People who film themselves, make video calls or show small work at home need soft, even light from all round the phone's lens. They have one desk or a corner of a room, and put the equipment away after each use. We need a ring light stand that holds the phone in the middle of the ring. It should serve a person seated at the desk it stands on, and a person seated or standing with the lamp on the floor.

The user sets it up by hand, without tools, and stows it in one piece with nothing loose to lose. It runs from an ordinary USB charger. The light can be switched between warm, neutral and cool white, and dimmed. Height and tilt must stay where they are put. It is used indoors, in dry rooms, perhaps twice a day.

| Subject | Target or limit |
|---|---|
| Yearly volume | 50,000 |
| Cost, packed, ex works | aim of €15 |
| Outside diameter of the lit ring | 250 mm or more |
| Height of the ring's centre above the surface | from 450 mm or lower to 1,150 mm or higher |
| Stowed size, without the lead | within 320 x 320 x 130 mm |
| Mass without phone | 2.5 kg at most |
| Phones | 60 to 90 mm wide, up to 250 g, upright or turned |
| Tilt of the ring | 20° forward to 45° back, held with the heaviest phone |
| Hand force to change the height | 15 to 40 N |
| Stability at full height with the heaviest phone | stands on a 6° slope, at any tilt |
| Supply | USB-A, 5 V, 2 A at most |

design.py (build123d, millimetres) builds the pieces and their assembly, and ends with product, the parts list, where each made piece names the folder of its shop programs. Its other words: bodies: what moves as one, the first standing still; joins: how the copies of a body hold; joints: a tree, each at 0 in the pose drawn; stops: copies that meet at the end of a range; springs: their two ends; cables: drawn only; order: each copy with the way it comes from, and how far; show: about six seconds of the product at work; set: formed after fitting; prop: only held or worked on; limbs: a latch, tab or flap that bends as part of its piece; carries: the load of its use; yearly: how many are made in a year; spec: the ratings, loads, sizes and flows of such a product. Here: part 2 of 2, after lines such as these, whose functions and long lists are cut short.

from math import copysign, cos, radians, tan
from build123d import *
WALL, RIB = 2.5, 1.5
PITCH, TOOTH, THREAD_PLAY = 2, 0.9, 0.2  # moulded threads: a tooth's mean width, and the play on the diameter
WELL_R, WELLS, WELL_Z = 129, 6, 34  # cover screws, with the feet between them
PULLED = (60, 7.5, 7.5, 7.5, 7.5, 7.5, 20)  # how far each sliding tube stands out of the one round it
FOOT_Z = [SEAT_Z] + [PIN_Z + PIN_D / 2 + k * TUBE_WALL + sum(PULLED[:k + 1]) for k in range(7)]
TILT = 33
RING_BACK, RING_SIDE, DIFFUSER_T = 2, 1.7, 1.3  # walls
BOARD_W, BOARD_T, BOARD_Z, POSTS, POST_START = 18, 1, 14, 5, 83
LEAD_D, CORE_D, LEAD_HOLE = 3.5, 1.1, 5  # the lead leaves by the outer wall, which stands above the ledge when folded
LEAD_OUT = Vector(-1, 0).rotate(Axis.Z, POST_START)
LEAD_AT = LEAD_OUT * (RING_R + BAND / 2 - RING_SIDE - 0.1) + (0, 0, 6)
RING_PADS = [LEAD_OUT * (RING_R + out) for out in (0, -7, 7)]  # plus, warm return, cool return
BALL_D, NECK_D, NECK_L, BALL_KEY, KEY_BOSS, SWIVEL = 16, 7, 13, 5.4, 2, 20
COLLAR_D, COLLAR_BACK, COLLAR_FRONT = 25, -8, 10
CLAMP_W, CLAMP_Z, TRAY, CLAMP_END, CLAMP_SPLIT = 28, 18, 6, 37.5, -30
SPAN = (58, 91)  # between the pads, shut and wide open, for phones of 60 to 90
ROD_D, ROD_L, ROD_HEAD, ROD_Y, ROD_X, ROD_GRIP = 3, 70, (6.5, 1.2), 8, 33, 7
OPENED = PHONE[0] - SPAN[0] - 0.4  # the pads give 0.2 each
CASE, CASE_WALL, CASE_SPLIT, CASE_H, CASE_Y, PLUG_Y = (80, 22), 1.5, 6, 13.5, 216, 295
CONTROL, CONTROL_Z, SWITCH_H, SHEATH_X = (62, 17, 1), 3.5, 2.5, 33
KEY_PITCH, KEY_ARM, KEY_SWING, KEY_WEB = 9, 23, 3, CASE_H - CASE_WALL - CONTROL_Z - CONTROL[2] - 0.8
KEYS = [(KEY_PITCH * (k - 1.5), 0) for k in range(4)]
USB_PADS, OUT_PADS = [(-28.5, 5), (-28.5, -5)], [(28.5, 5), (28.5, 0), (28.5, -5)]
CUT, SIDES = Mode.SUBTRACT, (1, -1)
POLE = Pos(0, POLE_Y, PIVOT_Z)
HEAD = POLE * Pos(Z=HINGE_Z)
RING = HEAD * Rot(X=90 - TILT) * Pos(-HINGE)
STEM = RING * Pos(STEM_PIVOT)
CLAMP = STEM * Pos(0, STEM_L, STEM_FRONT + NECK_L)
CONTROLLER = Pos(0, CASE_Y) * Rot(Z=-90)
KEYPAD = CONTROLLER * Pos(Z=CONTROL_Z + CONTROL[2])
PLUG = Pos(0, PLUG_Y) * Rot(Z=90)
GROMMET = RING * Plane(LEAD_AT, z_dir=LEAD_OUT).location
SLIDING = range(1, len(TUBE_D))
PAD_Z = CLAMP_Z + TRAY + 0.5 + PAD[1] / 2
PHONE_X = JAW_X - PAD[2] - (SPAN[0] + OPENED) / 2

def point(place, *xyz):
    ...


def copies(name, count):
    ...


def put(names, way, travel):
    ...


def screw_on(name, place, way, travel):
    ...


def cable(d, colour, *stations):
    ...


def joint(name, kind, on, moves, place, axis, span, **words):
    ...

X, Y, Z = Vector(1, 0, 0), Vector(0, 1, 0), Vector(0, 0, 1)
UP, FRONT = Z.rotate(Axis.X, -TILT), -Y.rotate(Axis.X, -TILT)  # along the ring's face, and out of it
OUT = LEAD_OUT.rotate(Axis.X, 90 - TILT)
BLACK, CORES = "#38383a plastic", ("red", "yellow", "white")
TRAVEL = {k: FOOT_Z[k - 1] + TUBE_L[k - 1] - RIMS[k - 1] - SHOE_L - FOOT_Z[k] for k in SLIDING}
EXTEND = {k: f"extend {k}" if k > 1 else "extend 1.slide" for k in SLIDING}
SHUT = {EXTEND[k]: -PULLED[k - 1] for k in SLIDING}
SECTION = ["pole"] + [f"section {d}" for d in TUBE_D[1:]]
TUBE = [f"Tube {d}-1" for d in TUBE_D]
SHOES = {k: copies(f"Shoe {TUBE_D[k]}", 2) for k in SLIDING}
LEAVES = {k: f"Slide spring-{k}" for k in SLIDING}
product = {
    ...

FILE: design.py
    "joints": [
        # the ring turns its last 23 degrees on the way down, and lands flat on the ledge
        joint("fold", "hinge", "base", "pole", POLE, X, [0, 90], after={**SHUT, "pole lock": 540, "tilt lock": 180, "tilt": 157 - TILT},
              holds_by=["Friction washer-1", "Base shell-1"]),
        joint("pole lock", "screw", "pole", "sleeve", POLE, Z, [0, 1620], pitch=PITCH, comes_out=True),
        # the lowest stage also turns; it has no stop, and a lead that was wound round the pole is unwound by hand
        *[joint(f"extend {k}", "slide" if k > 1 else "turn-slide", SECTION[k - 1], SECTION[k], POLE * Pos(Z=FOOT_Z[k]), Z,
                [-PULLED[k - 1], TRAVEL[k]], holds_by=[LEAVES[k], TUBE[k - 1]]) for k in SLIDING],
        joint("tilt", "hinge", SECTION[-1], "ring", HEAD, -X, [-28 - TILT, 180 - TILT], after={"tilt lock": 180, "extend 2": 100},
              holds_by=["Ring housing-1", "Head connector-1"]),
        joint("tilt lock", "screw", "ring", "knob", HEAD, X, [0, 3960], pitch=0.8, comes_out=True),
        joint("stem", "hinge", "ring", "stem", STEM, -X, [0, 30], holds_by=["Ring housing-1", "Stem-1"]),
        joint("swivel", "ball", "stem", "clamp", CLAMP, FRONT, [-SWIVEL, SWIVEL], after={"swivel lock": 90},
              holds_by=["Collar nut-1", "Ball-1"]),
        joint("swivel lock", "screw", "clamp", "collar", CLAMP, -FRONT, [0, 360 * (NECK_L + COLLAR_BACK) / PITCH], pitch=PITCH,
              holds_by=["Collar nut-1", "Ball-1"]),
        joint("jaw", "slide", "clamp", "jaw", CLAMP * Pos(CLAMP_SPLIT, 0, CLAMP_Z), -X, [-OPENED, SPAN[1] - SPAN[0] - OPENED]),
        joint("phone", "slide", "clamp", "phone", CLAMP * Pos(PHONE_X, 0, PAD_Z), (FRONT - X / 4).normalized(), [0, 120], loose=True, after={"jaw": 15}),
    ],
    "stops": [
        {"joint": "fold", "at": 0, "between": ["Pole socket-1", "Base shell-1"]},
        {"joint": "fold", "at": 90, "between": ["Lock sleeve-1", "Base shell-1"]},
        {"joint": "pole lock", "at": 0, "between": ["Lock sleeve-1", "Base shell-1"]},
        *[{"joint": EXTEND[k], "at": TRAVEL[k], "between": [SHOES[k][0], TUBE[k - 1] if k > 1 else "Pole bush-1"]} for k in SLIDING],
        *[{"joint": "stem", "at": at, "between": ["Stem-1", "Ring housing-1"]} for at in (0, 30)],
        {"joint": "jaw", "at": -OPENED, "between": ["Sliding jaw-1", "Clamp body-1"]},
        {"joint": "jaw", "at": SPAN[1] - SPAN[0] - OPENED, "between": ["Guide rod-1", "Clamp body-1"]},
    ],
    "springs": [{"copy": name, "from": ["clamp", point(CLAMP, CLAMP_SPLIT + WALL, side * ROD_Y, CLAMP_Z)],
                 "to": ["jaw", point(CLAMP, ROD_X - OPENED, side * ROD_Y, CLAMP_Z)]} for name, side in zip(copies("Spring", 2), SIDES)],
    "limbs": [{"name": f"{name} key", "of": "Keypad-1", "box": [[x - 3.3, -3.6, SWITCH_H], [x + 3.3, 3.6, CASE_H]],
               "at": point(KEYPAD, x, KEY_ARM, KEY_WEB), "axis": list(-Y), "range": [0, KEY_SWING]}
              for name, (x, _) in zip(("power", "colour", "brighter", "dimmer"), KEYS)],
    "cables": [
        cable(LEAD_D, "black", ("ring", GROMMET, (0, 0, -2), OUT), ("ring", GROMMET, (0, 0, RING_SIDE + 2), OUT),
              ("ring", RING, LEAD_AT + 9 * LEAD_OUT - 9 * Z, -FRONT), ("ring", RING, (-9, -154, -52), X / 6 + Y / 3 - Z),
              ("base", CONTROLLER, (66, 0, 50), Y / 5 - Z),
              ("base", CONTROLLER, (42, 0, CASE_SPLIT), Y), ("base", CONTROLLER, (SHEATH_X, 0, CASE_SPLIT), Y)),
        cable(LEAD_D, "black", ("base", CONTROLLER, (-SHEATH_X, 0, CASE_SPLIT), Y), ("base", PLUG, (-8, 0, 4), Y)),
        *[cable(CORE_D, colour, ("ring", GROMMET, (0, 0, -2), -OUT), ("ring", RING, at + BOARD_Z * Z, FRONT))
          for at, colour in zip(RING_PADS, CORES)],
        *[cable(CORE_D, colour, ("base", CONTROLLER, (side * SHEATH_X, 0, CASE_SPLIT), side * Y), ("base", CONTROLLER, (*at, CONTROL_Z + CONTROL[2]), -Z))
          for side, pads, colours in ((1, OUT_PADS, CORES), (-1, USB_PADS, ("red", "black"))) for at, colour in zip(pads, colours)],
    ],
    "order": [
        {"put": ["Base shell-1"]},
        {"group": "pole", "steps": [  # each tube lies with its window up; the spring's first slope leads it into the next
            {"put": [TUBE[-1]]},
            *[step for k in reversed(SLIDING) for step in (
                put(SHOES[k][0], X, 20), put(SHOES[k][1], -X, 20), put(LEAVES[k], Y, 20), put(TUBE[k - 1], Z, 330))],
            {"group": "socket", "steps": [{"put": ["Pole socket-1"]}, screw_on("Lock sleeve-1", POLE, Z, 14)]},
            put("@socket", -Z, 180), put("Socket pin-1", X, 35), put("Friction washer-1", X, 5), put("Friction washer-2", -X, 5),
            # the bush is glued only once the pin has shown that the widest tube is the right way up
            put("Pole bush-1", Z, 200), put("Head connector-1", Z, 25), put("Head rivet-1", X, 25)]},
        put("@pole", Z, 80),  # the slot's draft leads the washers in: its mouth is 0.6 wider than they stand
        put("Pivot washer-1", X, 8), put("Pivot bolt-1", X, 52), put("Pivot washer-2", -X, 12), put("Pivot nut-1", -X, 12),
        {"group": "cover", "steps": [
            {"put": ["Bottom cover-1"]}, put(copies("Ballast", 2), Z, 30), put(copies("Ballast screw", 4), Z, 20)]},
        put("@cover", -Z, 40), put(copies("Cover screw", WELLS), -Z, 50), put(copies("Foot", WELLS), -Z, 10),
        {"group": "ring", "steps": [
            {"put": ["Ring housing-1"]}, put("Tilt nut-1", -X, 10), {"put": ["Grommet-1"], "path": [list(-10 * OUT), list(30 * FRONT)]}, put("LED board-1", FRONT, 20),
            put(copies("Board screw", POSTS), FRONT, 20), put("Diffuser-1", FRONT, 15),
            {"group": "stem", "steps": [
                {"put": ["Ball-1"]}, put("Collar nut-1", -FRONT, 30), put("Stem-1", -FRONT, 10), put("Ball screw-1", -FRONT, 20)]},
            put("@stem", UP, 30), put("Disc spring-1", X, 5), put("Stem screw-1", X, 30), put("Disc spring-2", -X, 12), put("Stem nut-1", -X, 12)]},
        {"group": "knob", "steps": [{"put": ["Tilt screw-1"]}, put("Tilt knob-1", X, 15)]},
        put("@ring", Z, 30), put("Tilt washer-1", X, 10), put("@knob", X, 35),
        {"group": "clamp", "steps": [
            {"put": ["Clamp body-1"]},
            {"group": "jaw", "steps": [
                {"put": ["Sliding jaw-1"]}, put(copies("Spring", 2), X, 10), put(copies("Guide rod", 2), X, 75), put("Jaw pad-1", X, 10)]},
            put("@jaw", -FRONT, 30), put("Clamp cover-1", -FRONT, 15), put(copies("Clamp screw", 2), -FRONT, 20), put("Jaw pad-2", -X, 10)]},
        screw_on("@clamp", CLAMP, FRONT, 10), put("Phone-1", UP, 90),  # with the jaw held open
        {"group": "controller", "steps": [
            {"put": ["Controller base-1"]}, put("Controller board-1", Z, 10), put("Keypad-1", Z, 10), put("Controller lid-1", Z, 15),
            put(copies("Controller screw", 2), -Z, 15)]},
        put("@controller", Y, 30), put("USB plug-1", Z, 20),
    ],
    "show": [
        {"move": {"power key": KEY_SWING, "tilt lock": 180, "swivel lock": 90}, "seconds": 0.3},
        {"light": True, "move": {"power key": 0}, "seconds": 0.4},
        {"move": {"tilt": -TILT, **{name: 30 for name in SHUT}}, "seconds": 1.2},
        {"move": {"swivel.turn": 90}, "seconds": 0.7},
        {"move": {"tilt": 90 - TILT, "swivel.turn": 0, "pole lock": 540, **SHUT}, "seconds": 1.2},
        {"move": {"fold": 90, "tilt": 180 - TILT}, "seconds": 1.1},
        {"move": {"fold": 0, "tilt": 90 - TILT}, "seconds": 1},
        {"move": {"tilt": 0, "pole lock": 0, **{name: 0 for name in SHUT}}, "seconds": 0.8},
        {"move": {"tilt lock": 0, "swivel lock": 0}, "seconds": 0.3},
    ],
    "carries": [{"on": ["Clamp body-1", "Sliding jaw-1"], "newtons": 2.5}],
    "spec": {"volts": 5, "watts": 8, "size": [290, None, None],
             "loads": [{"joint": "tilt", "newton_metres": 1}, {"joint": "fold", "newton_metres": 4},
                       {"on": "Ring housing-1", "newtons": 9, "way": list(-Y)}]},
}
